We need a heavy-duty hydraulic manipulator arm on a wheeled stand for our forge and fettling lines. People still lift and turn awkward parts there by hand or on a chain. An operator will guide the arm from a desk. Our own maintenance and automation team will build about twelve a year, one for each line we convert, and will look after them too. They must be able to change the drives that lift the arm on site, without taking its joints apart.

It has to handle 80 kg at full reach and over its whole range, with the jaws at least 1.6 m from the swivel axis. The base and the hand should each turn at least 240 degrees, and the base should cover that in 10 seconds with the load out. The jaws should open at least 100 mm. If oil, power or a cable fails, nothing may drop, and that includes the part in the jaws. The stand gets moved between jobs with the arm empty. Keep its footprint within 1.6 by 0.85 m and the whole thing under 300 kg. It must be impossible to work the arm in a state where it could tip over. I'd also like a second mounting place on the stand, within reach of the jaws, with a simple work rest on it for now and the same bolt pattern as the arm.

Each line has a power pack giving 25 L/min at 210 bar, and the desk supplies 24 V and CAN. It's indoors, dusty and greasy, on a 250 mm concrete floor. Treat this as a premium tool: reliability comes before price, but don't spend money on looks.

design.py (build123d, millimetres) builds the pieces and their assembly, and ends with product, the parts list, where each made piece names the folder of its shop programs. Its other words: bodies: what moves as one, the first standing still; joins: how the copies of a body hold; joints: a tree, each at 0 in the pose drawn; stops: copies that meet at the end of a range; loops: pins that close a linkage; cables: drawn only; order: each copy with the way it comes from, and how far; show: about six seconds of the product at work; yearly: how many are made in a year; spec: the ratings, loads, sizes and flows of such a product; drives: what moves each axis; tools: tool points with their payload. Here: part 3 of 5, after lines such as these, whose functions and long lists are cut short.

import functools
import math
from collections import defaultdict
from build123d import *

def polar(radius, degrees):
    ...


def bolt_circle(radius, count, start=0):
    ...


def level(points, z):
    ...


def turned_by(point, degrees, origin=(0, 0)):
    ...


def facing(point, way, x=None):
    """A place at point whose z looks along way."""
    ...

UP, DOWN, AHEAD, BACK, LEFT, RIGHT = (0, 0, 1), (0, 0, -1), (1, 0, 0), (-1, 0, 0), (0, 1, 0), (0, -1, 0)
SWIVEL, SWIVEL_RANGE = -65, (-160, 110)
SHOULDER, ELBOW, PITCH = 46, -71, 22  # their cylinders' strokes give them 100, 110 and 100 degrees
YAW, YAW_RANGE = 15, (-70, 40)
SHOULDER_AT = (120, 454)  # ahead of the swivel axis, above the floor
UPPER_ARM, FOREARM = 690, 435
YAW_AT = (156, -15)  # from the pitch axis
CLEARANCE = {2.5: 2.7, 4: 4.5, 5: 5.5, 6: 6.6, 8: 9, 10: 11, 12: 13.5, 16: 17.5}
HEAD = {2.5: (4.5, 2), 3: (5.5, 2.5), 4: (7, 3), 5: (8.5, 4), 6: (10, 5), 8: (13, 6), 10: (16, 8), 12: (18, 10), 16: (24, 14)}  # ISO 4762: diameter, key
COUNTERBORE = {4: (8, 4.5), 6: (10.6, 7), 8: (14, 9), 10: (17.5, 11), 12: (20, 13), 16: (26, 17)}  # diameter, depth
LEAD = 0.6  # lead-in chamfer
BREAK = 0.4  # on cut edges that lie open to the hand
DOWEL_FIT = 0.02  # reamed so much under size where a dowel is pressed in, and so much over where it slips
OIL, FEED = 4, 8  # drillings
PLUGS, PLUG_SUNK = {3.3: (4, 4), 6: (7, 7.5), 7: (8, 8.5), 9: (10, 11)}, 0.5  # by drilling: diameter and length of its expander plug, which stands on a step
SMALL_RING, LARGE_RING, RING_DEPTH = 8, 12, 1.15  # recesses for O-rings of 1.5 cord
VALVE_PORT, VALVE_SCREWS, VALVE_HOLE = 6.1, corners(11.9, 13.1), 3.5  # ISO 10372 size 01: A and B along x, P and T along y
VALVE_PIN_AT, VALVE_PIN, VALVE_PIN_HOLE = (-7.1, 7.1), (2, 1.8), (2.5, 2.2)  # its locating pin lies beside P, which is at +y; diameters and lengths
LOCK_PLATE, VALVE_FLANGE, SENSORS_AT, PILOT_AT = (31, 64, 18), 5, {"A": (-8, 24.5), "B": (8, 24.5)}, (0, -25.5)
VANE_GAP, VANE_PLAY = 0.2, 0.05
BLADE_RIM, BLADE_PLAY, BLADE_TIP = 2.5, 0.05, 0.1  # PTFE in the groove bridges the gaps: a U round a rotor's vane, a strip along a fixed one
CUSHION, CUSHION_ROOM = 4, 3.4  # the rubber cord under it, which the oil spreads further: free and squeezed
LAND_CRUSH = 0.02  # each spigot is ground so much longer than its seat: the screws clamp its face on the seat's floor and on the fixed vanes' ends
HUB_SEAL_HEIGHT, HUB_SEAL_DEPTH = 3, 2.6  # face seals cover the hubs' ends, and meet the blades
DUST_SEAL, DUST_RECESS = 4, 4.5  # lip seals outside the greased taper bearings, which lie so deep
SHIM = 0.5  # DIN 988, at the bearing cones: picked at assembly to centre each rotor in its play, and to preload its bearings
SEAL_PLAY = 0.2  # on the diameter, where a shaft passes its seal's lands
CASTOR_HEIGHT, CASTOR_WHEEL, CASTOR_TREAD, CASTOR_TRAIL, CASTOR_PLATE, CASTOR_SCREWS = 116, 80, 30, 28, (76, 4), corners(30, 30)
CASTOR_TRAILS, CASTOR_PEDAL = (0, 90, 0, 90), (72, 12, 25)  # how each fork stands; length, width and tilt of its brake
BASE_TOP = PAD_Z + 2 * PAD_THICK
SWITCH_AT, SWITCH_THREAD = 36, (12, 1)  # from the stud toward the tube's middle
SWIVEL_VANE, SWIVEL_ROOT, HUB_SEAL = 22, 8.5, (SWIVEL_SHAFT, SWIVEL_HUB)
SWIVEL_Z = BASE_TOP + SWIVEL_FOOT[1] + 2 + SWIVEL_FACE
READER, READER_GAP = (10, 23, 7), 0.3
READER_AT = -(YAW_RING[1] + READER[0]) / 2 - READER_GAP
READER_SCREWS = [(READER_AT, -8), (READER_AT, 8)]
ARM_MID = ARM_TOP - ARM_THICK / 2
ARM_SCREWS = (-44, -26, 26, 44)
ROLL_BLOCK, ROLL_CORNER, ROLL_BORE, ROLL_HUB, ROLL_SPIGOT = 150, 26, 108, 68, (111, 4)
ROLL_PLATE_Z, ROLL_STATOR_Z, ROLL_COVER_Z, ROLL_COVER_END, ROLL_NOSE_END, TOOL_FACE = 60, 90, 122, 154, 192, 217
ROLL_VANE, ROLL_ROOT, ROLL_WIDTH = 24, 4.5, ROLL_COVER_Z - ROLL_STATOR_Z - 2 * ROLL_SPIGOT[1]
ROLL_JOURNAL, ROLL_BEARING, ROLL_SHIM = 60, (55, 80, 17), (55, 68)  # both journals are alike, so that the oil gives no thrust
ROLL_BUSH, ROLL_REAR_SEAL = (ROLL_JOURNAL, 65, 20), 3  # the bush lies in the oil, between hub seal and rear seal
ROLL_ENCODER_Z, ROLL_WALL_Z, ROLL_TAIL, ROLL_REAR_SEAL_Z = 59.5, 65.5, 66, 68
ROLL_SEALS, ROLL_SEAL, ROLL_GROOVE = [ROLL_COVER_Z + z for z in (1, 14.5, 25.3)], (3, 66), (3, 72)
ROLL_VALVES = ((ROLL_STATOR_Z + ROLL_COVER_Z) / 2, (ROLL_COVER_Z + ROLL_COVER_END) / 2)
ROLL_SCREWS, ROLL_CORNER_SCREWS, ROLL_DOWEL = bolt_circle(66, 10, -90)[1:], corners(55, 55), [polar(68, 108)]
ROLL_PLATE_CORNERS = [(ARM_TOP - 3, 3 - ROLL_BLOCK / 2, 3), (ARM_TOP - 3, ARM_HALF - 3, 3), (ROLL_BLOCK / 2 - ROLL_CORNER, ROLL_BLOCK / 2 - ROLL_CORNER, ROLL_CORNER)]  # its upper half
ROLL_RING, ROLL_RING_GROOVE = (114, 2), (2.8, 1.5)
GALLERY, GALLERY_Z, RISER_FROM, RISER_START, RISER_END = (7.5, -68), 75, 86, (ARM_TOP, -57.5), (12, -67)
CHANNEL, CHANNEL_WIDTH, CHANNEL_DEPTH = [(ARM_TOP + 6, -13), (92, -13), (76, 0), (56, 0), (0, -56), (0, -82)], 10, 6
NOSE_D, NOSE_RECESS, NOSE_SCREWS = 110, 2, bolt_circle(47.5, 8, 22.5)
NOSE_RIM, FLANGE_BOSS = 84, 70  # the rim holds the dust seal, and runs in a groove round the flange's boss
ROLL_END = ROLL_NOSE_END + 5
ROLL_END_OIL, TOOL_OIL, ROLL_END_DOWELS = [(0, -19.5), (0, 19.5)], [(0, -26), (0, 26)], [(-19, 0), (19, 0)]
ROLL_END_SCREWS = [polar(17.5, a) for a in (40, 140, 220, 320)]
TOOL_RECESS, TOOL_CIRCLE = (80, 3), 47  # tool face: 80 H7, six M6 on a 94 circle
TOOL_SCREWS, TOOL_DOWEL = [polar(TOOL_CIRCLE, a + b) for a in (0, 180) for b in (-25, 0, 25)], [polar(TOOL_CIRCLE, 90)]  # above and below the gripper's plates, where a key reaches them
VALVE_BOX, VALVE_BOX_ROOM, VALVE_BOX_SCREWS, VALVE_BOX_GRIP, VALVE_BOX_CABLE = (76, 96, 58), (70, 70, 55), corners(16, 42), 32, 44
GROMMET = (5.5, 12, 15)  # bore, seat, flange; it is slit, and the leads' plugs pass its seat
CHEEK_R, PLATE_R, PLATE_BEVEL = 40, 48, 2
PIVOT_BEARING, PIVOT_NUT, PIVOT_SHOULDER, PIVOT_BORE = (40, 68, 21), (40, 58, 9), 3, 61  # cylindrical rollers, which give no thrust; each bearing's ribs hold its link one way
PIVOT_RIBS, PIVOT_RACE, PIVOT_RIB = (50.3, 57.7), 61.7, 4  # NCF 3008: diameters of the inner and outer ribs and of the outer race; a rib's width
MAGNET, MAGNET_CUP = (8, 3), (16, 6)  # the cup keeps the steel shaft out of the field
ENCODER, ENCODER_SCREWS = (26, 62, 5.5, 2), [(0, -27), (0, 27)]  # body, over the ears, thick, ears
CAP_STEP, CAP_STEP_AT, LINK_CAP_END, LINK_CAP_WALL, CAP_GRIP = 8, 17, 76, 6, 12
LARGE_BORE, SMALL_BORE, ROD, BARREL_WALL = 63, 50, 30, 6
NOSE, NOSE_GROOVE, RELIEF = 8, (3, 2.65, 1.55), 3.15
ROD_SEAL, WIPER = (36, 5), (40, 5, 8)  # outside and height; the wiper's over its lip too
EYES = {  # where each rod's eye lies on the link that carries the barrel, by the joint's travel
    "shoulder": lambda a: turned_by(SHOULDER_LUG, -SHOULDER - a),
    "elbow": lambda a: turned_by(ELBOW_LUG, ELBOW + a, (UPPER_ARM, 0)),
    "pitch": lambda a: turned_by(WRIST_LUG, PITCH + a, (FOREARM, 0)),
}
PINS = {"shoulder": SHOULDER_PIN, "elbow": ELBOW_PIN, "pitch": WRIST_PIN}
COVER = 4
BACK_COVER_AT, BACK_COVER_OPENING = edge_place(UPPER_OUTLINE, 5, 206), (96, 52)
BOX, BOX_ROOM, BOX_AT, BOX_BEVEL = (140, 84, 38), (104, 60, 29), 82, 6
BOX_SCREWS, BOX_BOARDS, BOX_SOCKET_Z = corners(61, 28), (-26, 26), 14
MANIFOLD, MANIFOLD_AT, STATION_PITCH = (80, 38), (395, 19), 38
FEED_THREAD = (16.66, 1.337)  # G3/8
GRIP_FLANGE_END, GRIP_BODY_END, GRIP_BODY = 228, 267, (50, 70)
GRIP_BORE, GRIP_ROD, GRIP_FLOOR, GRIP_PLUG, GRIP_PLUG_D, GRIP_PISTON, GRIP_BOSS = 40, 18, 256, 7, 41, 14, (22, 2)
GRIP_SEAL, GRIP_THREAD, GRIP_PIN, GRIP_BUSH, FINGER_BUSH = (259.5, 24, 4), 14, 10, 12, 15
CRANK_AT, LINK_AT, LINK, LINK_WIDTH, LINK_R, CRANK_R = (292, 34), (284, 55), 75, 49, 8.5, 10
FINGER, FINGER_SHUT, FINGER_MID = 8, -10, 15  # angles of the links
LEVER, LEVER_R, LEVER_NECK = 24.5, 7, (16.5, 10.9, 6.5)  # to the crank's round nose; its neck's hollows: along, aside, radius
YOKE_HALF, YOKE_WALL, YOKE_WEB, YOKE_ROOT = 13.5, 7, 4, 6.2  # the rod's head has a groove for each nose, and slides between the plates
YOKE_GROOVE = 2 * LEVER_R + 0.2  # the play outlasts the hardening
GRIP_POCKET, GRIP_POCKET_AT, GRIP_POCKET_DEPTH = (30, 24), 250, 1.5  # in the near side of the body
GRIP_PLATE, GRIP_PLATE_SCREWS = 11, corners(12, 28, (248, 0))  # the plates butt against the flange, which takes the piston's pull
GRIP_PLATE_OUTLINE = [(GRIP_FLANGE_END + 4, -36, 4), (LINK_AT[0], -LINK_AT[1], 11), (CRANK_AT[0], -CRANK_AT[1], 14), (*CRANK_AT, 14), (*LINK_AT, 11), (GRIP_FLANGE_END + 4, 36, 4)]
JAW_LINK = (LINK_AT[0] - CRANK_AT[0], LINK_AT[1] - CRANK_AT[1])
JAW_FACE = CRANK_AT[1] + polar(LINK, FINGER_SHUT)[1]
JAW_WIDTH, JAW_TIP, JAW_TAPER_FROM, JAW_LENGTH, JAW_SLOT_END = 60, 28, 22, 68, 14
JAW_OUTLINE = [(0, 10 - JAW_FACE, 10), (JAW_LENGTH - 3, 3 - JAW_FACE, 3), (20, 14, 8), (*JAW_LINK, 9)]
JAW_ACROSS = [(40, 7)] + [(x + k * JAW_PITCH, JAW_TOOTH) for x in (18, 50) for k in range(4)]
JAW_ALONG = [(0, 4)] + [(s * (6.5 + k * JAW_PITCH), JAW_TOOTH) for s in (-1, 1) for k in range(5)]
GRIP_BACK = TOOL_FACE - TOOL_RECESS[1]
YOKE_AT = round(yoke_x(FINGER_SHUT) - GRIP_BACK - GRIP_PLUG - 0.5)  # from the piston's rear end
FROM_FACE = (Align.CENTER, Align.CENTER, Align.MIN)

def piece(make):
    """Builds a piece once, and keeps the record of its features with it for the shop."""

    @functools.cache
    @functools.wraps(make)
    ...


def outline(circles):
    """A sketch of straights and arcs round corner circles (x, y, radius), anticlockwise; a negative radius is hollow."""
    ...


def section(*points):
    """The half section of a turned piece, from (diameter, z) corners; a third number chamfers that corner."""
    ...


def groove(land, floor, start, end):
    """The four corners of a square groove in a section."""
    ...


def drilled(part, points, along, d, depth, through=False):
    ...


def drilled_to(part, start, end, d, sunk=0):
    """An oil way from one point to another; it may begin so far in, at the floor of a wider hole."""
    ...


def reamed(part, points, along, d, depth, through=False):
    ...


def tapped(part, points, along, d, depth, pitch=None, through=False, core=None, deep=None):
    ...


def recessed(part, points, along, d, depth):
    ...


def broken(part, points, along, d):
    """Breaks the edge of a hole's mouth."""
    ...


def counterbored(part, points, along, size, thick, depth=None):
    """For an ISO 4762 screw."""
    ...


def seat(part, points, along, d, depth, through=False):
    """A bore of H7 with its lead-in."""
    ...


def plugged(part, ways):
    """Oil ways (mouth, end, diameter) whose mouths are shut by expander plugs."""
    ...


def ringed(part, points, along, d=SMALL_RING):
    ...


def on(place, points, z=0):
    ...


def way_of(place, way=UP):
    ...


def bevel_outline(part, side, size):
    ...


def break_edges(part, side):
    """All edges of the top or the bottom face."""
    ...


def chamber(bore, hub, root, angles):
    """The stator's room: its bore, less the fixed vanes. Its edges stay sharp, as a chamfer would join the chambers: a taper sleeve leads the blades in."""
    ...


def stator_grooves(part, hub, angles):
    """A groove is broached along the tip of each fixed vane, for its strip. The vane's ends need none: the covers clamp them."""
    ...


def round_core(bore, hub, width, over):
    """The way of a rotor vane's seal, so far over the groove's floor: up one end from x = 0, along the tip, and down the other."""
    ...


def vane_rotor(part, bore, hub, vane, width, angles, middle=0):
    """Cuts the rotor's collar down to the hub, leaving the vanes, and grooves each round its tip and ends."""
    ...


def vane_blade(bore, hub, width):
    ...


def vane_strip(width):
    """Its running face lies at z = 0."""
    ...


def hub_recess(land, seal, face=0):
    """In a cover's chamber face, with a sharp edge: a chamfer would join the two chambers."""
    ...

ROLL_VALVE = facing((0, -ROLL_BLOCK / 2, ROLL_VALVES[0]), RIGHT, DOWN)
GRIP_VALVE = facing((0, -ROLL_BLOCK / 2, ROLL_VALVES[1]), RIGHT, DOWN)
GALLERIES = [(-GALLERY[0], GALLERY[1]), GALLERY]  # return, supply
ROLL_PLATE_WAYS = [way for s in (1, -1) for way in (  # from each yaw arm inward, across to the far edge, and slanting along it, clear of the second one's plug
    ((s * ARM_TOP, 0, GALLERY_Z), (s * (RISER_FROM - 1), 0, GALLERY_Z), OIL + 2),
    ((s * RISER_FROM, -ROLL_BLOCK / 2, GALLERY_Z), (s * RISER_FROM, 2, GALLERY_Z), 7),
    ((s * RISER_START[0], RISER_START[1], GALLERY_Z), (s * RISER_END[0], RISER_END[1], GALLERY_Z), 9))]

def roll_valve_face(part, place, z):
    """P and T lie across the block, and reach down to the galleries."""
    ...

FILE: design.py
@piece
def make_roll_plate():
    thick, face, ears = ROLL_STATOR_Z - ROLL_PLATE_Z, ROLL_STATOR_Z + ROLL_SPIGOT[1], ROLL_ENCODER_Z + ENCODER[3]
    with BuildPart() as plate:
        with BuildSketch(Plane.XY.offset(ROLL_PLATE_Z)):
            add(outline(ROLL_PLATE_CORNERS + [(-x, y, r) for x, y, r in ROLL_PLATE_CORNERS[::-1]]))
        extrude(amount=thick - LAND_CRUSH)
        break_edges(plate, 1)
        with Locations((0, 0, ROLL_STATOR_Z - LAND_CRUSH)):  # the spigot's edge stays sharp
            Cylinder(ROLL_SPIGOT[0] / 2 - 0.03, ROLL_SPIGOT[1] + LAND_CRUSH, align=FROM_FACE)
        with BuildSketch(Plane.XY.offset(ROLL_PLATE_Z)):  # cable channels; the encoder's also drains the rear seal
            for a, b in [*zip(CHANNEL, CHANNEL[1:]), (CHANNEL[3], (0, 0))]:
                SlotCenterPoint(((a[0] + b[0]) / 2, (a[1] + b[1]) / 2), b, CHANNEL_WIDTH)
        extrude(amount=CHANNEL_DEPTH, mode=Mode.SUBTRACT)
        with BuildSketch(Plane.XY.offset(ROLL_PLATE_Z)):
            SlotOverall(ENCODER[1] + 3, CHANNEL_WIDTH, rotation=90)
        extrude(amount=ears - ROLL_PLATE_Z, mode=Mode.SUBTRACT)
        break_edges(plate, -1)
        recessed(plate, [(0, 0, face)], DOWN, HUB_SEAL[1], HUB_SEAL_DEPTH)
        seat(plate, [(0, 0, face - HUB_SEAL_DEPTH)], DOWN, ROLL_BUSH[1], face - HUB_SEAL_DEPTH - ROLL_REAR_SEAL_Z)  # the oil presses the rear seal onto the land behind it
        seat(plate, [(0, 0, ROLL_REAR_SEAL_Z)], DOWN, ROLL_JOURNAL + SEAL_PLAY, ROLL_REAR_SEAL_Z - ROLL_WALL_Z)
        seat(plate, [(0, 0, ROLL_PLATE_Z)], UP, ENCODER[0] + 0.1, ROLL_WALL_Z - ROLL_PLATE_Z, True)  # it centres the encoder
        tapped(plate, level(ENCODER_SCREWS, ears), UP, 3, ROLL_WALL_Z - ears - 1, through=True)
        reamed(plate, level(ROLL_DOWEL, ROLL_STATOR_Z), DOWN, 6 + DOWEL_FIT, 10)
        counterbored(plate, level(ROLL_SCREWS, ROLL_PLATE_Z), UP, 8, thick)
        counterbored(plate, [(s * ARM_MID, y, ROLL_STATOR_Z) for s in (-1, 1) for y in ARM_SCREWS], DOWN, 8, thick)
        broken(plate, level(ROLL_SCREWS, ROLL_PLATE_Z), UP, COUNTERBORE[8][0])
        broken(plate, [(s * ARM_MID, y, ROLL_STATOR_Z - LAND_CRUSH) for s in (-1, 1) for y in ARM_SCREWS], DOWN, COUNTERBORE[8][0])
        plugged(plate, ROLL_PLATE_WAYS)
        for mouth, end, d in ROLL_PLATE_WAYS:
            broken(plate, [mouth], Vector(end) - Vector(mouth), PLUGS[d][0])
        for side in (1, -1):
            drilled(plate, [(side * ARM_MID, 0, ROLL_PLATE_Z)], UP, OIL + 1, GALLERY_Z - ROLL_PLATE_Z + 0.5)
            ringed(plate, [(side * ARM_MID, 0, ROLL_PLATE_Z)], UP)
            drilled_to(plate, (side * GALLERY[0], GALLERY[1], ROLL_STATOR_Z), (side * (RISER_END[0] - 2), RISER_END[1], GALLERY_Z - 1), VALVE_HOLE)  # within 10 degrees of square
    return plate.part


@piece
def make_roll_stator():
    thick, middle = ROLL_COVER_Z - ROLL_STATOR_Z, ROLL_VALVES[0]
    with BuildPart() as stator:
        with BuildSketch(Plane.XY.offset(ROLL_STATOR_Z)):
            RectangleRounded(ROLL_BLOCK, ROLL_BLOCK, ROLL_CORNER)
            add(chamber(ROLL_BORE, ROLL_HUB, ROLL_ROOT, [270]), mode=Mode.SUBTRACT)
        extrude(amount=thick)
        bevel_outline(stator, 1, 1)
        bevel_outline(stator, -1, 1)
        with BuildSketch(Plane.XY.offset(ROLL_STATOR_Z), Plane.XY.offset(ROLL_COVER_Z)):  # O-ring grooves
            Circle(sum(ROLL_RING) / 2 + ROLL_RING_GROOVE[0] / 2)
            Circle(sum(ROLL_RING) / 2 - ROLL_RING_GROOVE[0] / 2, mode=Mode.SUBTRACT)
        extrude(amount=ROLL_RING_GROOVE[1], both=True, mode=Mode.SUBTRACT)
        for side in (1, -1):
            seat(stator, [(0, 0, middle + side * thick / 2)], (0, 0, -side), *ROLL_SPIGOT)
            ringed(stator, level(GALLERIES, middle + side * thick / 2), (0, 0, -side))
            drilled_to(stator, (0, -ROLL_BLOCK / 2, middle + side * VALVE_PORT), (side * 10, -42, middle + side * VALVE_PORT), VALVE_HOLE)  # A and B, to the flanks of the fixed vane
        drilled(stator, level(GALLERIES, ROLL_COVER_Z), DOWN, OIL, thick, True)
        drilled(stator, level(ROLL_SCREWS, ROLL_COVER_Z), DOWN, CLEARANCE[8], thick, True)
        tapped(stator, level(ROLL_CORNER_SCREWS, ROLL_COVER_Z), DOWN, 8, 19)
        reamed(stator, level(ROLL_DOWEL, ROLL_COVER_Z), DOWN, 6 - DOWEL_FIT, thick, True)
        stator_grooves(stator, ROLL_HUB, [270])
        roll_valve_face(stator, ROLL_VALVE, middle)
    return stator.part

@piece
def make_roll_cover():
    face, land, floor = ROLL_COVER_Z - ROLL_SPIGOT[1], ROLL_JOURNAL + SEAL_PLAY, ROLL_COVER_END - NOSE_RECESS
    spigot, flange, blank = ROLL_SPIGOT[0] - 0.05, ROLL_COVER_Z + LAND_CRUSH, 194  # the spigot's edge stays sharp
    grooves = [(z, *ROLL_SEAL) for z in ROLL_SEALS] + [(ROLL_VALVES[1] + s * VALVE_PORT - ROLL_GROOVE[0] / 2, *ROLL_GROOVE) for s in (-1, 1)]
    with BuildPart() as cover:
        revolve(section(*hub_recess(land, HUB_SEAL, face), (spigot, face), (spigot, flange), (blank, flange), (blank, ROLL_COVER_END), (NOSE_D, ROLL_COVER_END, LEAD), (NOSE_D, floor), (land, floor, LEAD),
                        *[p for z, wide, d in sorted(grooves, reverse=True) for p in groove(land, d, z + wide, z)]), Axis.Z)
        with BuildSketch():
            RectangleRounded(ROLL_BLOCK, ROLL_BLOCK, ROLL_CORNER)
        extrude(amount=ROLL_COVER_END, mode=Mode.INTERSECT)
        bevel_outline(cover, 1, PLATE_BEVEL)
        chamfer(cover.faces().filter_by(Plane.XY).sort_by_distance((ROLL_BLOCK / 2, 0, flange))[0].outer_wire().edges(), BREAK)
        tapped(cover, level(ROLL_SCREWS, ROLL_COVER_Z), UP, 8, 17)
        counterbored(cover, level(ROLL_CORNER_SCREWS, ROLL_COVER_END), DOWN, 8, ROLL_COVER_END - ROLL_COVER_Z)
        broken(cover, level(ROLL_CORNER_SCREWS, ROLL_COVER_END), DOWN, COUNTERBORE[8][0])
        reamed(cover, level(ROLL_DOWEL, ROLL_COVER_Z), UP, 6 + DOWEL_FIT, 10)
        tapped(cover, level(NOSE_SCREWS, floor), DOWN, 6, 14)
        drilled(cover, level(GALLERIES, ROLL_COVER_Z), UP, OIL, ROLL_VALVES[1] - ROLL_COVER_Z + 1)
        drilled(cover, on(GRIP_VALVE, [(-VALVE_PORT, 0), (VALVE_PORT, 0)]), LEFT, OIL, (ROLL_BLOCK - ROLL_GROOVE[1]) / 2 + 0.5)  # A and B, to the ring grooves
        roll_valve_face(cover, GRIP_VALVE, ROLL_VALVES[1])
    return cover.part


@piece
def make_roll_rotor():
    journal, front, tip = ROLL_JOURNAL - 0.02, ROLL_BEARING[0] - 0.02, ROLL_BORE - 2 * VANE_GAP
    z0, z1 = (ROLL_VALVES[0] + s * (ROLL_WIDTH / 2 - VANE_PLAY) for s in (-1, 1))
    with BuildPart() as rotor:
        revolve(section((0, ROLL_TAIL), (journal, ROLL_TAIL, LEAD), (journal, z0), (tip, z0), (tip, z1), (journal, z1), (journal, ROLL_COVER_END - SHIM, LEAD), (front, ROLL_COVER_END - SHIM), (front, ROLL_END, 1), (0, ROLL_END)), Axis.Z)
        vane_rotor(rotor, ROLL_BORE, ROLL_HUB, ROLL_VANE, ROLL_WIDTH, [90], ROLL_VALVES[0])
        tapped(rotor, level(ROLL_END_SCREWS, ROLL_END), DOWN, 8, 20)
        reamed(rotor, level(ROLL_END_DOWELS, ROLL_END), DOWN, 8 - DOWEL_FIT, 12)
        for (x, y), side in zip(ROLL_END_OIL, (-1, 1)):  # to the gripper
            z = ROLL_VALVES[1] + side * VALVE_PORT
            drilled(rotor, [(x, y, ROLL_END)], DOWN, OIL + 3, ROLL_END - z + 1)
            drilled(rotor, [(x, side * journal / 2, z)], (0, -side, 0), ROLL_GROOVE[0], journal / 2 - abs(y) + 1)
        recessed(rotor, [(0, 0, ROLL_TAIL)], UP, *MAGNET_CUP)
    return rotor.part


@piece
def make_roll_blade():
    return vane_blade(ROLL_BORE, ROLL_HUB, ROLL_WIDTH)


@piece
def make_roll_strip():
    return vane_strip(ROLL_WIDTH)


@piece
def make_roll_nose():
    rear, cup, d = ROLL_COVER_END - NOSE_RECESS, ROLL_BEARING[1], NOSE_D - 0.05
    z0, z1, rim = ROLL_COVER_END + ROLL_BEARING[2], ROLL_NOSE_END - ROLL_BEARING[2], ROLL_NOSE_END + DUST_RECESS
    with BuildPart() as nose:
        revolve(section((cup, rear, LEAD), (d, rear, LEAD), (d, ROLL_NOSE_END, 1), (NOSE_RIM, ROLL_NOSE_END), (NOSE_RIM, rim, 0.3), (cup, rim, LEAD), *groove(cup, 72, z1, z0)), Axis.Z)
        counterbored(nose, level(NOSE_SCREWS, ROLL_NOSE_END), DOWN, 6, ROLL_NOSE_END - rear)
    return nose.part


@piece
def make_tool_flange():
    rear = ROLL_NOSE_END + 1
    with BuildPart() as flange:
        revolve(section((0, ROLL_END), (ROLL_BEARING[0], ROLL_END), (ROLL_BEARING[0], ROLL_NOSE_END + SHIM, LEAD), (FLANGE_BOSS - 1, ROLL_NOSE_END + SHIM), (FLANGE_BOSS, rear), (NOSE_D, rear, 1), (NOSE_D, TOOL_FACE, 1),
                        (TOOL_RECESS[0], TOOL_FACE, LEAD), (TOOL_RECESS[0], GRIP_BACK), (0, GRIP_BACK)), Axis.Z)
        with BuildSketch(Plane.XY.offset(rear)):
            Circle(NOSE_RIM / 2 + 0.5)
            Circle(FLANGE_BOSS / 2, mode=Mode.SUBTRACT)
        extrude(amount=DUST_RECESS, mode=Mode.SUBTRACT)
        counterbored(flange, level(ROLL_END_SCREWS, GRIP_BACK), DOWN, 8, GRIP_BACK - ROLL_END)
        reamed(flange, level(ROLL_END_DOWELS, ROLL_END), UP, 8 + DOWEL_FIT, 8)
        for start, end in zip(TOOL_OIL, ROLL_END_OIL):
            drilled_to(flange, (*start, GRIP_BACK), (*end, ROLL_END - 1), VALVE_HOLE)
        ringed(flange, level(TOOL_OIL, GRIP_BACK), DOWN)
        ringed(flange, level(ROLL_END_OIL, ROLL_END), UP, LARGE_RING)
        tapped(flange, level(TOOL_SCREWS, TOOL_FACE), DOWN, 6, 15)
        reamed(flange, level(TOOL_DOWEL, TOOL_FACE), DOWN, 6 - DOWEL_FIT, 10)
    return flange.part


# ---------------------------------------------------------------- gripper
GRIP_WAYS = [((0, s * edge, z), (0, s * (GRIP_BORE / 2 - 0.5), z), 3.3)  # the oil enters before and behind the piston
             for s, edge, z in ((-1, GRIP_BODY[1] / 2, GRIP_FLOOR - 2.5), (1, NOSE_D / 2, GRIP_BACK + GRIP_PLUG + 2))]


@piece
def make_gripper_body():
    spigot, stub, (seal_at, seal_d, seal) = TOOL_RECESS[0] - 0.05, math.ceil(math.hypot(*GRIP_BODY)), GRIP_SEAL
    with BuildPart() as body:
        revolve(section((GRIP_BORE, GRIP_BACK + GRIP_PLUG), (GRIP_PLUG_D, GRIP_BACK + GRIP_PLUG), (GRIP_PLUG_D, GRIP_BACK, 0.4), (spigot, GRIP_BACK, LEAD), (spigot, TOOL_FACE + 0.2), (NOSE_D, TOOL_FACE + 0.2, 1), (NOSE_D, GRIP_FLANGE_END, 1), (stub, GRIP_FLANGE_END), (stub, GRIP_BODY_END),
                        (GRIP_ROD, GRIP_BODY_END, LEAD), *groove(GRIP_ROD, seal_d, seal_at + seal, seal_at), (GRIP_ROD, GRIP_FLOOR, LEAD), (GRIP_BORE, GRIP_FLOOR)), Axis.Z)
        with BuildSketch(Plane.XY.offset(GRIP_FLANGE_END)):
            Circle(stub)
            RectangleRounded(*GRIP_BODY, 2, mode=Mode.SUBTRACT)
        extrude(amount=GRIP_BODY_END - GRIP_FLANGE_END, mode=Mode.SUBTRACT)
        with BuildSketch(Plane((0, GRIP_BODY[1] / 2, GRIP_POCKET_AT), AHEAD, LEFT)):
            RectangleRounded(*GRIP_POCKET, 3.5)
        extrude(amount=-GRIP_POCKET_DEPTH, mode=Mode.SUBTRACT)
        counterbored(body, level(TOOL_SCREWS, GRIP_FLANGE_END), DOWN, 6, GRIP_FLANGE_END - TOOL_FACE)
        reamed(body, level(TOOL_DOWEL, GRIP_FLANGE_END), DOWN, 6 + DOWEL_FIT, GRIP_FLANGE_END - TOOL_FACE, True)
        plugged(body, GRIP_WAYS)
        for (x, y), (mouth, _, _), side in zip(TOOL_OIL, GRIP_WAYS, (-1, 1)):
            drilled(body, [(x, y, GRIP_BACK)], UP, OIL + 0.5, mouth[2] - GRIP_BACK + 0.5)
            tapped(body, [(side * GRIP_BODY[0] / 2, y, z) for z, y in GRIP_PLATE_SCREWS], (-side, 0, 0), 6, 14)
    return body.part


@piece
def make_gripper_plug():
    d = GRIP_PLUG_D - 0.05
    with BuildPart() as plug:
        revolve(section((0, 0), (d, 0, LEAD), *groove(d, GRIP_PLUG_D - 2 * RING_DEPTH, GRIP_PLUG / 2 - 1, GRIP_PLUG / 2 + 1), (d, GRIP_PLUG, 0.2), (0, GRIP_PLUG)), Axis.Z)
    return plug.part


@piece
def make_gripper_piston():
    d, (boss, z0) = GRIP_BORE - 0.1, GRIP_BOSS
    z1 = GRIP_PISTON - z0
    with BuildPart() as ram:
        revolve(section((GRIP_THREAD, 0, 0.3), (boss, 0), (boss, z0), (d, z0, LEAD), *groove(d, GRIP_BORE - 6, z0 + 3, z1 - 3), (d, z1, LEAD), (boss, z1), (boss, GRIP_PISTON), (GRIP_THREAD, GRIP_PISTON, 0.3)), Axis.Z)  # M14x1.5
        drilled(ram, level(bolt_circle(13.5, 2), z0), UP, 4, 4)  # for the pin spanner
    return ram.part


@piece
def make_gripper_rod():
    stem, root, half = GRIP_ROD - 0.06, GRIP_THREAD - 2.3, YOKE_GROOVE / 2 + YOKE_WALL
    blank = math.ceil(math.hypot(LINK_WIDTH, 2 * YOKE_HALF)) + 1
    with BuildPart() as bar:
        revolve(section((0, 0.5), (GRIP_THREAD, 0.5, 1.2), *groove(GRIP_THREAD, root, GRIP_PISTON - RELIEF, GRIP_PISTON)[:3], (stem, GRIP_PISTON, LEAD),
                        (stem, YOKE_AT - half), (blank, YOKE_AT - half), (blank, YOKE_AT + half), (0, YOKE_AT + half)), Axis.Z)  # M14x1.5
        with BuildSketch(Plane.XY.offset(YOKE_AT)):
            Circle(blank)
            RectangleRounded(LINK_WIDTH, 2 * YOKE_HALF, 1, mode=Mode.SUBTRACT)
        extrude(amount=half, both=True, mode=Mode.SUBTRACT)
        with BuildSketch(Plane.YZ):
            with Locations(*[(s * (YOKE_WEB / 2 + YOKE_HALF), YOKE_AT) for s in (-1, 1)]):
                RectangleRounded(2 * YOKE_HALF, YOKE_GROOVE, YOKE_ROOT)
        extrude(amount=LINK_WIDTH, both=True, mode=Mode.SUBTRACT)
    return bar.part


GRIP_PIVOTS = [(x, s * y) for x, y in (CRANK_AT, LINK_AT) for s in (1, -1)]


@piece
def make_gripper_plate():
    with BuildPart() as plate:
        extrude(outline(GRIP_PLATE_OUTLINE), amount=GRIP_PLATE, dir=UP)
        bevel_outline(plate, 1, PLATE_BEVEL)
        counterbored(plate, level(GRIP_PLATE_SCREWS, GRIP_PLATE), DOWN, 6, GRIP_PLATE)
        reamed(plate, level(GRIP_PIVOTS, GRIP_PLATE), DOWN, GRIP_PIN - DOWEL_FIT, GRIP_PLATE, True)
    return plate.part


@piece
def make_crank():
    lever, (along, aside, hollow) = -90 - FINGER_MID, LEVER_NECK
    behind, before = ((*turned_by((along, s * aside), lever), -hollow) for s in (-1, 1))
    with BuildPart() as crank:
        extrude(outline([(LINK, 0, LINK_R), (0, 0, CRANK_R), behind, (*polar(LEVER, lever), LEVER_R), before]), amount=LINK_WIDTH / 2, both=True)
        reamed(crank, level([(0, 0), (LINK, 0)], LINK_WIDTH / 2), DOWN, GRIP_BUSH, LINK_WIDTH, True)
    return crank.part


@piece
def make_finger_link():
    with BuildPart() as link:
        with BuildSketch():
            SlotCenterPoint((LINK / 2, 0), (LINK, 0), 2 * LINK_R)
        extrude(amount=LINK_WIDTH / 2, both=True)
        bevel_outline(link, 1, 1)
        bevel_outline(link, -1, 1)
        reamed(link, level([(0, 0), (LINK, 0)], LINK_WIDTH / 2), DOWN, GRIP_BUSH, LINK_WIDTH, True)
    return link.part


@piece
def make_jaw():
    with BuildPart() as jaw:
        extrude(outline(JAW_OUTLINE), amount=JAW_WIDTH / 2, both=True)
        with BuildSketch(Plane.XZ):  # from the side: tapered to the tip, and slotted for the links
            Polygon((-30, -JAW_WIDTH / 2), (JAW_TAPER_FROM, -JAW_WIDTH / 2), (JAW_LENGTH, -JAW_TIP / 2), (JAW_LENGTH, JAW_TIP / 2), (JAW_TAPER_FROM, JAW_WIDTH / 2), (-30, JAW_WIDTH / 2), align=None)
            with Locations((JAW_SLOT_END, 0)):
                RectangleRounded(80, LINK_WIDTH + 0.6, 6.5, align=(Align.MAX, Align.CENTER), mode=Mode.SUBTRACT)
        extrude(amount=40, both=True, mode=Mode.INTERSECT)
        for plane, grooves in ((Plane.XY, JAW_ACROSS), (Plane.ZY, JAW_ALONG)):
            with BuildSketch(plane):
                for at, depth in grooves:
                    Polygon((at - depth, -JAW_FACE), (at + depth, -JAW_FACE), (at, depth - JAW_FACE), align=None)
            extrude(amount=JAW_LENGTH, both=True, mode=Mode.SUBTRACT)
        reamed(jaw, level([(0, 0), JAW_LINK], JAW_WIDTH / 2), DOWN, GRIP_PIN - DOWEL_FIT, JAW_WIDTH, True)
    return jaw.part


# ---------------------------------------------------------------- bought parts, to their catalogue sizes
HOSE_STUD, HOSE_NUT, HOSE_END, BANJO = 7.5, (14, 6), 24, (17, 10, 30)  # banjo: ring diameter, ring height, reach of its tail
BURST_VALVE, EXTENSION, SCREW_PLUG = (7, 3), 26, 8  # the cage at the tip of the banjo's bolt; lengths
FEED_RISES, FEED_BEND, FEED_END, FEED_ANGLE = (105, 130), 32, 70, -90 - SHOULDER
VALVE_CAP, VALVE_TOP, VALVE_LEAD, SENSOR_TOP, SPLICE_AT = 22, 34, 29, 22, 13
PILOT_COIL, PILOT_TOP, PILOT_STUD = (16, 22), 24, 9  # diameter and height; where its lead leaves; length of its M10x1 cartridge
SOCKET_FLANGE, SOCKET_DEPTH, PLUG_END, BOARD_PLUG_HEIGHT = 4, 15, 52, 4
SWITCH_BARREL, SWITCH_COLLAR, PLUNGER = 30, (14, 3.5), (4, 14)  # length; across flats and height; diameter and length
PLUNGER_FREE, PLUNGER_TRAVEL, ANCHOR_PLUG = 8, 3.5, (25, 15)  # its tip from the collar's seat, and its whole travel; the plug shuts a sleeve that has no stud
PLUG_LENGTH, PLUG_BITE = dict(PLUGS.values()), 0.05
BUSH_PLAY, BUSH_PRESS, CASE_PRESS, SEAL_SQUEEZE = 0.04, 0.06, 0.2, 0.14


def turned(*points):
    with BuildPart() as part:
        revolve(section(*points), Axis.Z)
    return part.part


def hexagon(flats, z, height, mode=Mode.ADD):
    with BuildSketch(Plane.XY.offset(z)) as nut:
        RegularPolygon(flats / 2, 6, major_radius=False)
    extrude(nut.sketch, amount=height, mode=mode)


@functools.cache
def cap_screw(d, length):
    head, key = HEAD[d]
    with BuildPart() as screw:
        revolve(section((0, -length), (d, -length), (d, 0), (head, 0), (head, d, d / 10), (0, d)), Axis.Z)
        hexagon(key, d, -0.55 * d, Mode.SUBTRACT)
    return screw.part


@functools.cache
def button_screw(d, length):
    with BuildPart() as screw:
        with BuildSketch(Plane.XZ):
            with BuildLine():
                Polyline((0.45 * d, 0.55 * d), (0, 0.55 * d), (0, -length), (d / 2, -length), (d / 2, 0), (0.95 * d, 0), (0.95 * d, 0.1 * d))
                RadiusArc((0.95 * d, 0.1 * d), (0.45 * d, 0.55 * d), -d)
            make_face()
        revolve(axis=Axis.Z)
        hexagon(HEAD[d][1] - 1 + (d < 5) / 2, 0.55 * d, -0.35 * d, Mode.SUBTRACT)
    return screw.part


@functools.cache
def set_screw(d, length):
    with BuildPart() as screw:
        revolve(section((0, -length), (d, -length, 1), (d, 0), (0, 0)), Axis.Z)
        hexagon(d / 2, 0, -d / 2, Mode.SUBTRACT)
    return screw.part


@functools.cache
def dowel(d, length):
    return turned((0, 0), (d, 0, d / 10), (d, length, d / 10), (0, length))


@functools.cache
def o_ring(bore, cord):
    with BuildPart() as ring:
        Torus((bore + cord) / 2, cord / 2)
    return ring.part


@functools.cache
def expander_plug(d):
    return turned((0, -PLUG_LENGTH[d]), (d + PLUG_BITE, -PLUG_LENGTH[d], 0.2), (d + PLUG_BITE, 0), (0.7 * d, 0), (0.6 * d, -1.2), (0, -0.5))


@functools.cache
def screw_plug():
    with BuildPart() as plug:
        revolve(section((0, -SCREW_PLUG), (10, -SCREW_PLUG, 0.7), (10, 0), (0, 0)), Axis.Z)
        hexagon(5, 0, -4, Mode.SUBTRACT)
    return plug.part


@functools.cache
def plain_ring(bore, outside, height, bevel=0.3):
    return turned((bore, 0, bevel), (outside, 0, bevel), (outside, height, bevel), (bore, height, bevel))


def bush(bore, outside, length):
    return plain_ring(bore + BUSH_PLAY, outside + BUSH_PRESS, length)


@functools.cache
def seal_ring(bore, outside, height):
    """At its free size, for a room of these sizes."""
    inner, outer = (d + way * SEAL_SQUEEZE * (outside - bore) / 2 for d, way in ((bore, -1), (outside, 1)))
    return turned((inner, 0, height / 4), (outer, 0, height / 4), (outer, height, height / 4), (inner, height, height / 4))


@functools.cache
def u_cup(bore, outside, height):
    """Seated in its groove, with its inner lip free; it opens toward +z."""
    w = outside - bore
    lip = bore - SEAL_SQUEEZE * w
    return turned((bore + 0.05 * w, 0), (outside - 0.05 * w, 0), (outside, 0.5 * height), (outside, 0.9 * height), (outside - 0.3 * w, height), (bore + w / 2, 0.7 * height),
                  (bore + 0.3 * w, height), (lip, 0.9 * height), (lip, 0.5 * height))


@functools.cache
def dust_seal(shaft, outside):
    """A steel case with one lip, at its free size; the lip looks to +z, out of the bearing."""
    case = outside + CASE_PRESS
    return turned((shaft + 3, 0), (case, 0, 0.4), (case, DUST_SEAL), (outside - 2, DUST_SEAL), (outside - 2, 1.5), (shaft + 4, 1.5), (shaft + 1, DUST_SEAL), (shaft - 0.6, DUST_SEAL), (shaft - 0.6, DUST_SEAL - 1))


@functools.cache
def hub_seal(bore, outside):
    """At its free height; its face looks to -z, and the oil spreads the notch in its back."""
    inner, outer = bore + 0.3, outside + 0.1
    return turned((inner, HUB_SEAL_DEPTH - HUB_SEAL_HEIGHT), (outer, HUB_SEAL_DEPTH - HUB_SEAL_HEIGHT), (outer, HUB_SEAL_DEPTH), (outer - 1, HUB_SEAL_DEPTH), ((inner + outer) / 2, 0.6), (inner + 1, HUB_SEAL_DEPTH), (inner, HUB_SEAL_DEPTH))


@functools.cache
def wiper():
    d, case, high = WIPER
    return turned((ROD + 3, 0), (d + CASE_PRESS, 0, 0.4), (d + CASE_PRESS, case), (ROD + 4, case), (ROD + 0.6, high), (ROD - 0.8, high), (ROD - 0.8, high - 1), (ROD + 3, case - 2))


@functools.cache
def shim(bore, outside):
    return turned((bore + 0.1, 0), (outside, 0), (outside, SHIM), (bore + 0.1, SHIM))


@functools.cache
def grommet():
    bore, seat_d, flange = GROMMET
    wall = (VALVE_BOX[1] - VALVE_BOX_ROOM[1]) / 2
    return turned((bore, -wall), (seat_d + 0.4, -wall, LEAD), (seat_d + 0.4, 0), (flange, 0), (flange, 2, LEAD), (bore, 2))


@functools.cache
def blanking_plug():
    _, seat_d, flange = GROMMET
    return turned((0, -LINK_CAP_WALL), (seat_d + 0.4, -LINK_CAP_WALL, LEAD), (seat_d + 0.4, 0), (flange, 0), (flange, 2, LEAD), (0, 2))


@functools.cache
def bearing_cup(bore, outside, width):
    race, wide = bore + 0.6 * (outside - bore), round(0.76 * width * 2) / 2
    return turned((race, 0), (outside, 0, 0.7), (outside, wide), (race + wide / 2, wide))


@functools.cache
def bearing_cone(bore, outside, width):
    """The inner ring with its set of rollers; its back lies at z = width."""
    race, rib = bore + 0.6 * (outside - bore) - 0.08, bore + 0.55 * (outside - bore)
    return turned((bore, 0.5), (rib - 5, 0.5), (rib - 5, 2.5), (race + 1.25, 2.5), (race + 0.38 * width, 0.76 * width), (rib, 0.82 * width), (rib, width), (bore, width, 0.7))


@functools.cache
def roller_outer():
    """Its one rib lies at z = 0."""
    _, outside, width = PIVOT_BEARING
    return turned((PIVOT_RIBS[1], 0), (outside, 0, 0.7), (outside, width, 0.7), (PIVOT_RACE, width), (PIVOT_RACE, PIVOT_RIB), (PIVOT_RIBS[1], PIVOT_RIB))


@functools.cache
def roller_inner():
    """The inner ring with its set of rollers."""
    (bore, _, width), rib, rollers = PIVOT_BEARING, PIVOT_RIBS[0], PIVOT_RACE - 0.06
    return turned((bore, 0, 0.7), (rib, 0), *groove(rib, rollers, PIVOT_RIB + 0.03, width - PIVOT_RIB), (rib, width), (bore, width, 0.7))


@functools.cache
def vane_cushion(bore, hub, width):
    """At its free thickness, bent round a rotor vane's core."""
    way = round_core(bore, hub, width, CUSHION_ROOM / 2)
    with BuildPart() as cord:
        with BuildSketch(Plane(way @ 0, z_dir=way % 0)) as profile:
            Circle(CUSHION / 2)
        sweep(profile.sketch, way)
    return cord.part


@functools.cache
def strip_cushion(width):
    """At its free thickness, behind a fixed vane's strip."""
    with BuildPart() as cord:
        with Locations(facing((0, 0, BLADE_RIM + CUSHION_ROOM / 2), LEFT)):
            Cylinder(CUSHION / 2, width)
    return cord.part


@functools.cache
def lock_nut(bore, outside, width):
    with BuildPart() as nut:
        revolve(section((bore, 0), (outside - 8, 0), (outside, 2.5), (outside, width, LEAD), (bore, width)), Axis.Z)
        with PolarLocations(outside / 2, 4, 45):
            Box(5, 6, 3 * width, mode=Mode.SUBTRACT)
    return nut.part


@functools.cache
def magnet():
    return turned((0, 0), (MAGNET[0], 0), (MAGNET[0], MAGNET[1]), (0, MAGNET[1]))


@functools.cache
def encoder():
    body, over, thick, ears = ENCODER
    with BuildPart() as sensor:
        Cylinder(body / 2, thick, align=FROM_FACE)
        with BuildSketch():
            SlotOverall(over, 8, rotation=90)
            with Locations(*ENCODER_SCREWS):
                Circle(1.6, mode=Mode.SUBTRACT)
        extrude(amount=ears)
    return sensor.part


@functools.cache
def ring_reader():
    with BuildPart() as reader:
        with Locations((READER_AT, 0)):
            Box(READER[0], 9, READER[2], align=FROM_FACE)
            Box(READER[0] - 2, READER[1], 2, align=FROM_FACE)
        with Locations(*READER_SCREWS):
            Hole(1.6)
    return reader.part


def valve_holes():
    with Locations(*VALVE_SCREWS):
        Hole(CLEARANCE[4] / 2 - 0.1)


def valve_pin():
    with Locations(VALVE_PIN_AT):
        Cylinder(VALVE_PIN[0] / 2, VALVE_PIN[1], align=(Align.CENTER, Align.CENTER, Align.MAX))


@functools.cache
def lock_plate():
    with BuildPart() as plate:
        with BuildSketch():
            RectangleRounded(*LOCK_PLATE[:2], 4)
            with PolarLocations(VALVE_PORT, 4):
                Circle(VALVE_HOLE / 2, mode=Mode.SUBTRACT)
        extrude(amount=LOCK_PLATE[2])
        valve_holes()
        valve_pin()
        for points, d, depth in ((SENSORS_AT.values(), 8, 9), ([PILOT_AT], 10, PILOT_STUD + 2), ([VALVE_PIN_AT], *VALVE_PIN_HOLE)):
            with Locations(*level(points, LOCK_PLATE[2])):
                Hole(d / 2, depth)
        for side in (1, -1):  # the screwed ends of its two valves
            with BuildSketch(Plane((0, side * LOCK_PLATE[1] / 2, 4.5), AHEAD, (0, side, 0))):
                with Locations((-7, 0), (7, 0)):
                    RegularPolygon(2.9, 6)
            extrude(amount=-3, mode=Mode.SUBTRACT)
    return plate.part


@functools.cache
def servo_valve():
    with BuildPart() as valve:
        with BuildSketch():
            RectangleRounded(LOCK_PLATE[0], 34, 3)
        extrude(amount=VALVE_FLANGE)
        Box(16, 34, 18, align=FROM_FACE)
        Cylinder(VALVE_CAP / 2, VALVE_TOP, align=FROM_FACE)  # the torque motor's cap
        fillet(valve.edges().sort_by(Axis.Z)[-1], 3)
        valve_holes()
        valve_pin()
    return valve.part


@functools.cache
def pilot_valve():
    d, high = PILOT_COIL
    with BuildPart() as pilot:
        revolve(section((0, -PILOT_STUD), (10, -PILOT_STUD, 0.7), (10, 0), (12, 0), (12, 5), (d, 5), (d, high, 1), (5, high), (5, PILOT_TOP), (0, PILOT_TOP)), Axis.Z)
        hexagon(13, 0, 5)
    return pilot.part


@functools.cache
def pressure_sensor():
    with BuildPart() as sensor:
        revolve(section((0, -7), (8, -7), (8, 0), (10, 0), (10, SENSOR_TOP - 6), (5, SENSOR_TOP - 4), (5, SENSOR_TOP), (0, SENSOR_TOP)), Axis.Z)
        hexagon(11, 0, 6)
    return sensor.part


@functools.cache
def hose_end():
    with BuildPart() as end:
        revolve(section((0, -HOSE_STUD), (10, -HOSE_STUD), (10, 0), (11, 0), (11, HOSE_END, 1), (0, HOSE_END)), Axis.Z)
        hexagon(HOSE_NUT[0], 0, HOSE_NUT[1])
        Hole(1.5)
    return end.part


@functools.cache
def port_extension():
    with BuildPart() as tube:
        revolve(section((0, -HOSE_STUD), (10, -HOSE_STUD), (10, 0), (0, 0)), Axis.Z)
        hexagon(HOSE_NUT[0], 0, EXTENSION)
        Hole(2)
        with Locations((0, 0, EXTENSION)):
            Hole(5, HOSE_STUD + 2)
    return tube.part


@functools.cache
def banjo():
    """Its hose leaves along x."""
    (d, high, reach), cage, tip = BANJO, BURST_VALVE[0], -HOSE_STUD - BURST_VALVE[1]
    with BuildPart() as end:
        revolve(section((0, tip), (cage, tip, LEAD), (cage, -HOSE_STUD), (10, -HOSE_STUD), (10, 0), (d, 0, 1), (d, high, 1), (0, high)), Axis.Z)
        hexagon(HOSE_NUT[0], high, 4)
        with Locations(facing((0, 0, high / 2), AHEAD)):
            Cylinder(3, reach, align=FROM_FACE)
        with Locations(facing((reach, 0, high / 2), BACK)):
            Cylinder(4.8, reach - d / 2 - 4, align=FROM_FACE)
    return end.part


@functools.cache
def feed_elbow(rise):
    """A swept hose end; its hose leaves along x."""
    with BuildPart() as elbow:
        with BuildLine(Plane.XZ) as run:
            FilletPolyline((0, 0), (0, rise), (FEED_END, rise), radius=FEED_BEND)
        with BuildSketch():
            Circle(6.5)
        sweep(path=run.line)
        revolve(section((0, -9), (FEED_THREAD[0], -9), (FEED_THREAD[0], 0), (0, 0)), Axis.Z)
        hexagon(22, 0, 11)
        Cylinder(9.5, 30, align=FROM_FACE)  # swivel nut
        with Locations(facing((FEED_END, 0, rise), BACK)):
            Cylinder(10.5, 32, align=FROM_FACE)  # ferrule
    return elbow.part


@functools.cache
def panel_socket():
    return turned((0, -SOCKET_DEPTH), (16, -SOCKET_DEPTH), (16, 0), (20, 0), (20, SOCKET_FLANGE, LEAD), (12, SOCKET_FLANGE), (12, -6), (0, -6))


@functools.cache
def cable_plug():
    return turned((0, -5), (12, -5), (12, SOCKET_FLANGE + 1), (15, SOCKET_FLANGE + 1, LEAD), (15, 16, LEAD), (13, 16), (14.5, 36), (9, 42), (8, PLUG_END), (0, PLUG_END))


@functools.cache
def anchor_switch():
    d, (flats, high) = SWITCH_THREAD[0], SWITCH_COLLAR
    with BuildPart() as switch:
        revolve(section((0, -SWITCH_BARREL), (d, -SWITCH_BARREL, 1), (d, 0), (0, 0)), Axis.Z)
        hexagon(flats, 0, high)
        with Locations((0, 0, PLUNGER_FREE)):
            Hole(PLUNGER[0] / 2 + 0.1, PLUNGER[1] + PLUNGER_TRAVEL)
    return switch.part


@functools.cache
def switch_plunger():
    d, length = PLUNGER
    return turned((0, PLUNGER_FREE - length), (d, PLUNGER_FREE - length), (d, PLUNGER_FREE, LEAD), (0, PLUNGER_FREE))


@functools.cache
def anchor_plug():
    d, length = ANCHOR_PLUG
    return turned((0, 0), (d, 0), (d, length, 1), (0, length))


@functools.cache
def castor_plate():
    size, thick = CASTOR_PLATE
    with BuildPart() as plate:
        with BuildSketch():
            RectangleRounded(size, size, 6)
            with Locations(*CASTOR_SCREWS):
                Circle(CLEARANCE[8] / 2, mode=Mode.SUBTRACT)
        extrude(amount=-thick)
        revolve(section((0, -thick), (0, -20), (16, -20), (16, -17.2), (10, -17.2), (10, -9), (52, -9), (44, -thick)), Axis.Z)  # upper race and king pin
    return plate.part


AXLE_AT = (-CASTOR_TRAIL, 0, CASTOR_WHEEL / 2 - CASTOR_HEIGHT)


@functools.cache
def castor_fork():
    inner, crown = CASTOR_TREAD / 2 + 3, -14
    with BuildPart() as fork:
        extrude(Plane.XZ * outline([(AXLE_AT[0], AXLE_AT[2], 12), (22, crown - 14, 4), (22, crown - 4, 4), (-40, crown - 4, 4)]), amount=inner + 3, both=True)
        with Locations((0, 0, crown - 3)):
            Box(CASTOR_HEIGHT, 2 * inner, CASTOR_HEIGHT, align=(Align.CENTER, Align.CENTER, Align.MAX), mode=Mode.SUBTRACT)
        revolve(section((0, crown), (54, crown), (50, -9.1), (0, -9.1)), Axis.Z)  # lower race
        Hole(5.1)
        with Locations(facing(AXLE_AT, LEFT)):
            Cylinder(4, 2 * inner + 16)
        for side in (1, -1):
            with BuildSketch(Plane((AXLE_AT[0], side * (inner + 3), AXLE_AT[2]), AHEAD, (0, side, 0))):
                RegularPolygon(7.5, 6)
            extrude(amount=5.5)
        with BuildSketch(Plane((AXLE_AT[0], -inner - 3, AXLE_AT[2]), AHEAD, RIGHT)):  # the brake's pedal, as one with the fork
            SlotOverall(*CASTOR_PEDAL[:2], rotation=CASTOR_PEDAL[2])
        extrude(amount=2.5)
    return fork.part


@functools.cache
def castor_wheel():
    half = CASTOR_TREAD / 2
    face = [(8.2, half + 2.8), (20, half + 2.8), (20, half - 5), (54, half - 5), (58, half), (CASTOR_WHEEL, half, 3)]
    return turned(*[(d, -z, *bevel) for d, z, *bevel in face], *face[::-1])


# ---------------------------------------------------------------- the links' frames
FLOOR, OVER = Location(), Rot(180, 0, 0)
SIDES = {"near": (1, FLOOR), "far": (-1, OVER)}
FOOT = Pos(0, 0, BASE_TOP)
SPINDLE = Pos(0, 0, SWIVEL_Z)
DRUM = SPINDLE * Rot(0, 0, SWIVEL)
TURRET = Rot(0, 0, SWIVEL) * Rot(90, 0, 0) * Pos(*SHOULDER_AT)
UPPER = TURRET * Rot(0, 0, SHOULDER)
FORE = UPPER * Pos(UPPER_ARM, 0) * Rot(0, 0, ELBOW)
WRIST = FORE * Pos(FOREARM, 0) * Rot(0, 0, PITCH)
YAW_DRUM = WRIST * Pos(*YAW_AT) * Rot(-90, 0, 0)
HAND = YAW_DRUM * Rot(0, 0, YAW)
TOOL = HAND * facing((0, 0, 0), AHEAD, UP)
VALVE_BLOCK = UPPER * Pos(*MANIFOLD_AT)
BACK_PLATE = UPPER * BACK_COVER_AT

BOX_PLACE = BACK_PLATE * Pos(BOX_AT, 0, COVER)
SOCKET = BOX_PLACE * facing((BOX[0] / 2, 0, BOX_SOCKET_Z), AHEAD)
CARRIERS = {"shoulder": (UPPER, "upper arm", OVER), "elbow": (UPPER, "upper arm", FLOOR), "pitch": (FORE, "forearm", OVER)}  # of each cylinder, and which way up it lies
ALONG_ROD = Rot(0, 90, 0)


def cylinder_frame(joint):
    """At the rear pin: x runs along the rod, y toward the ports. Also the distance to the rod's eye."""
    (x0, y0), (x1, y1), (link, _, flip) = PINS[joint], EYES[joint](0), CARRIERS[joint]
    return link * Pos(x0, y0) * Rot(0, 0, math.degrees(math.atan2(y1 - y0, x1 - x0))) * flip, math.dist((x0, y0), (x1, y1))


# ---------------------------------------------------------------- the order of assembly, which also places every copy
PLACES, BODIES, JOINS, GROUPS, JOINTS, LOOPS = defaultdict(list), {"frame": []}, [], [], [], []
BOUGHT, FITTINGS, SLOTS = {}, {}, {}


def numbers(vector):
    return [round(c, 9) + 0.0 for c in vector]


def spot(frame, *point):
    return numbers((frame * Pos(*point)).position)


def heads(frame, points, way=UP):
    """Places of parts that bear on the work at these points, and stand out along way."""
    return [frame * facing(p, way) for p in points]


def joint(name, kind, parent, child, frame, travel=None, axis=UP, **words):
    JOINTS.append({"name": name, "type": kind, "on": parent, "moves": child, "at": spot(frame, 0, 0), "axis": numbers(way_of(frame, axis)), **({"range": list(travel)} if travel else {}), **words})
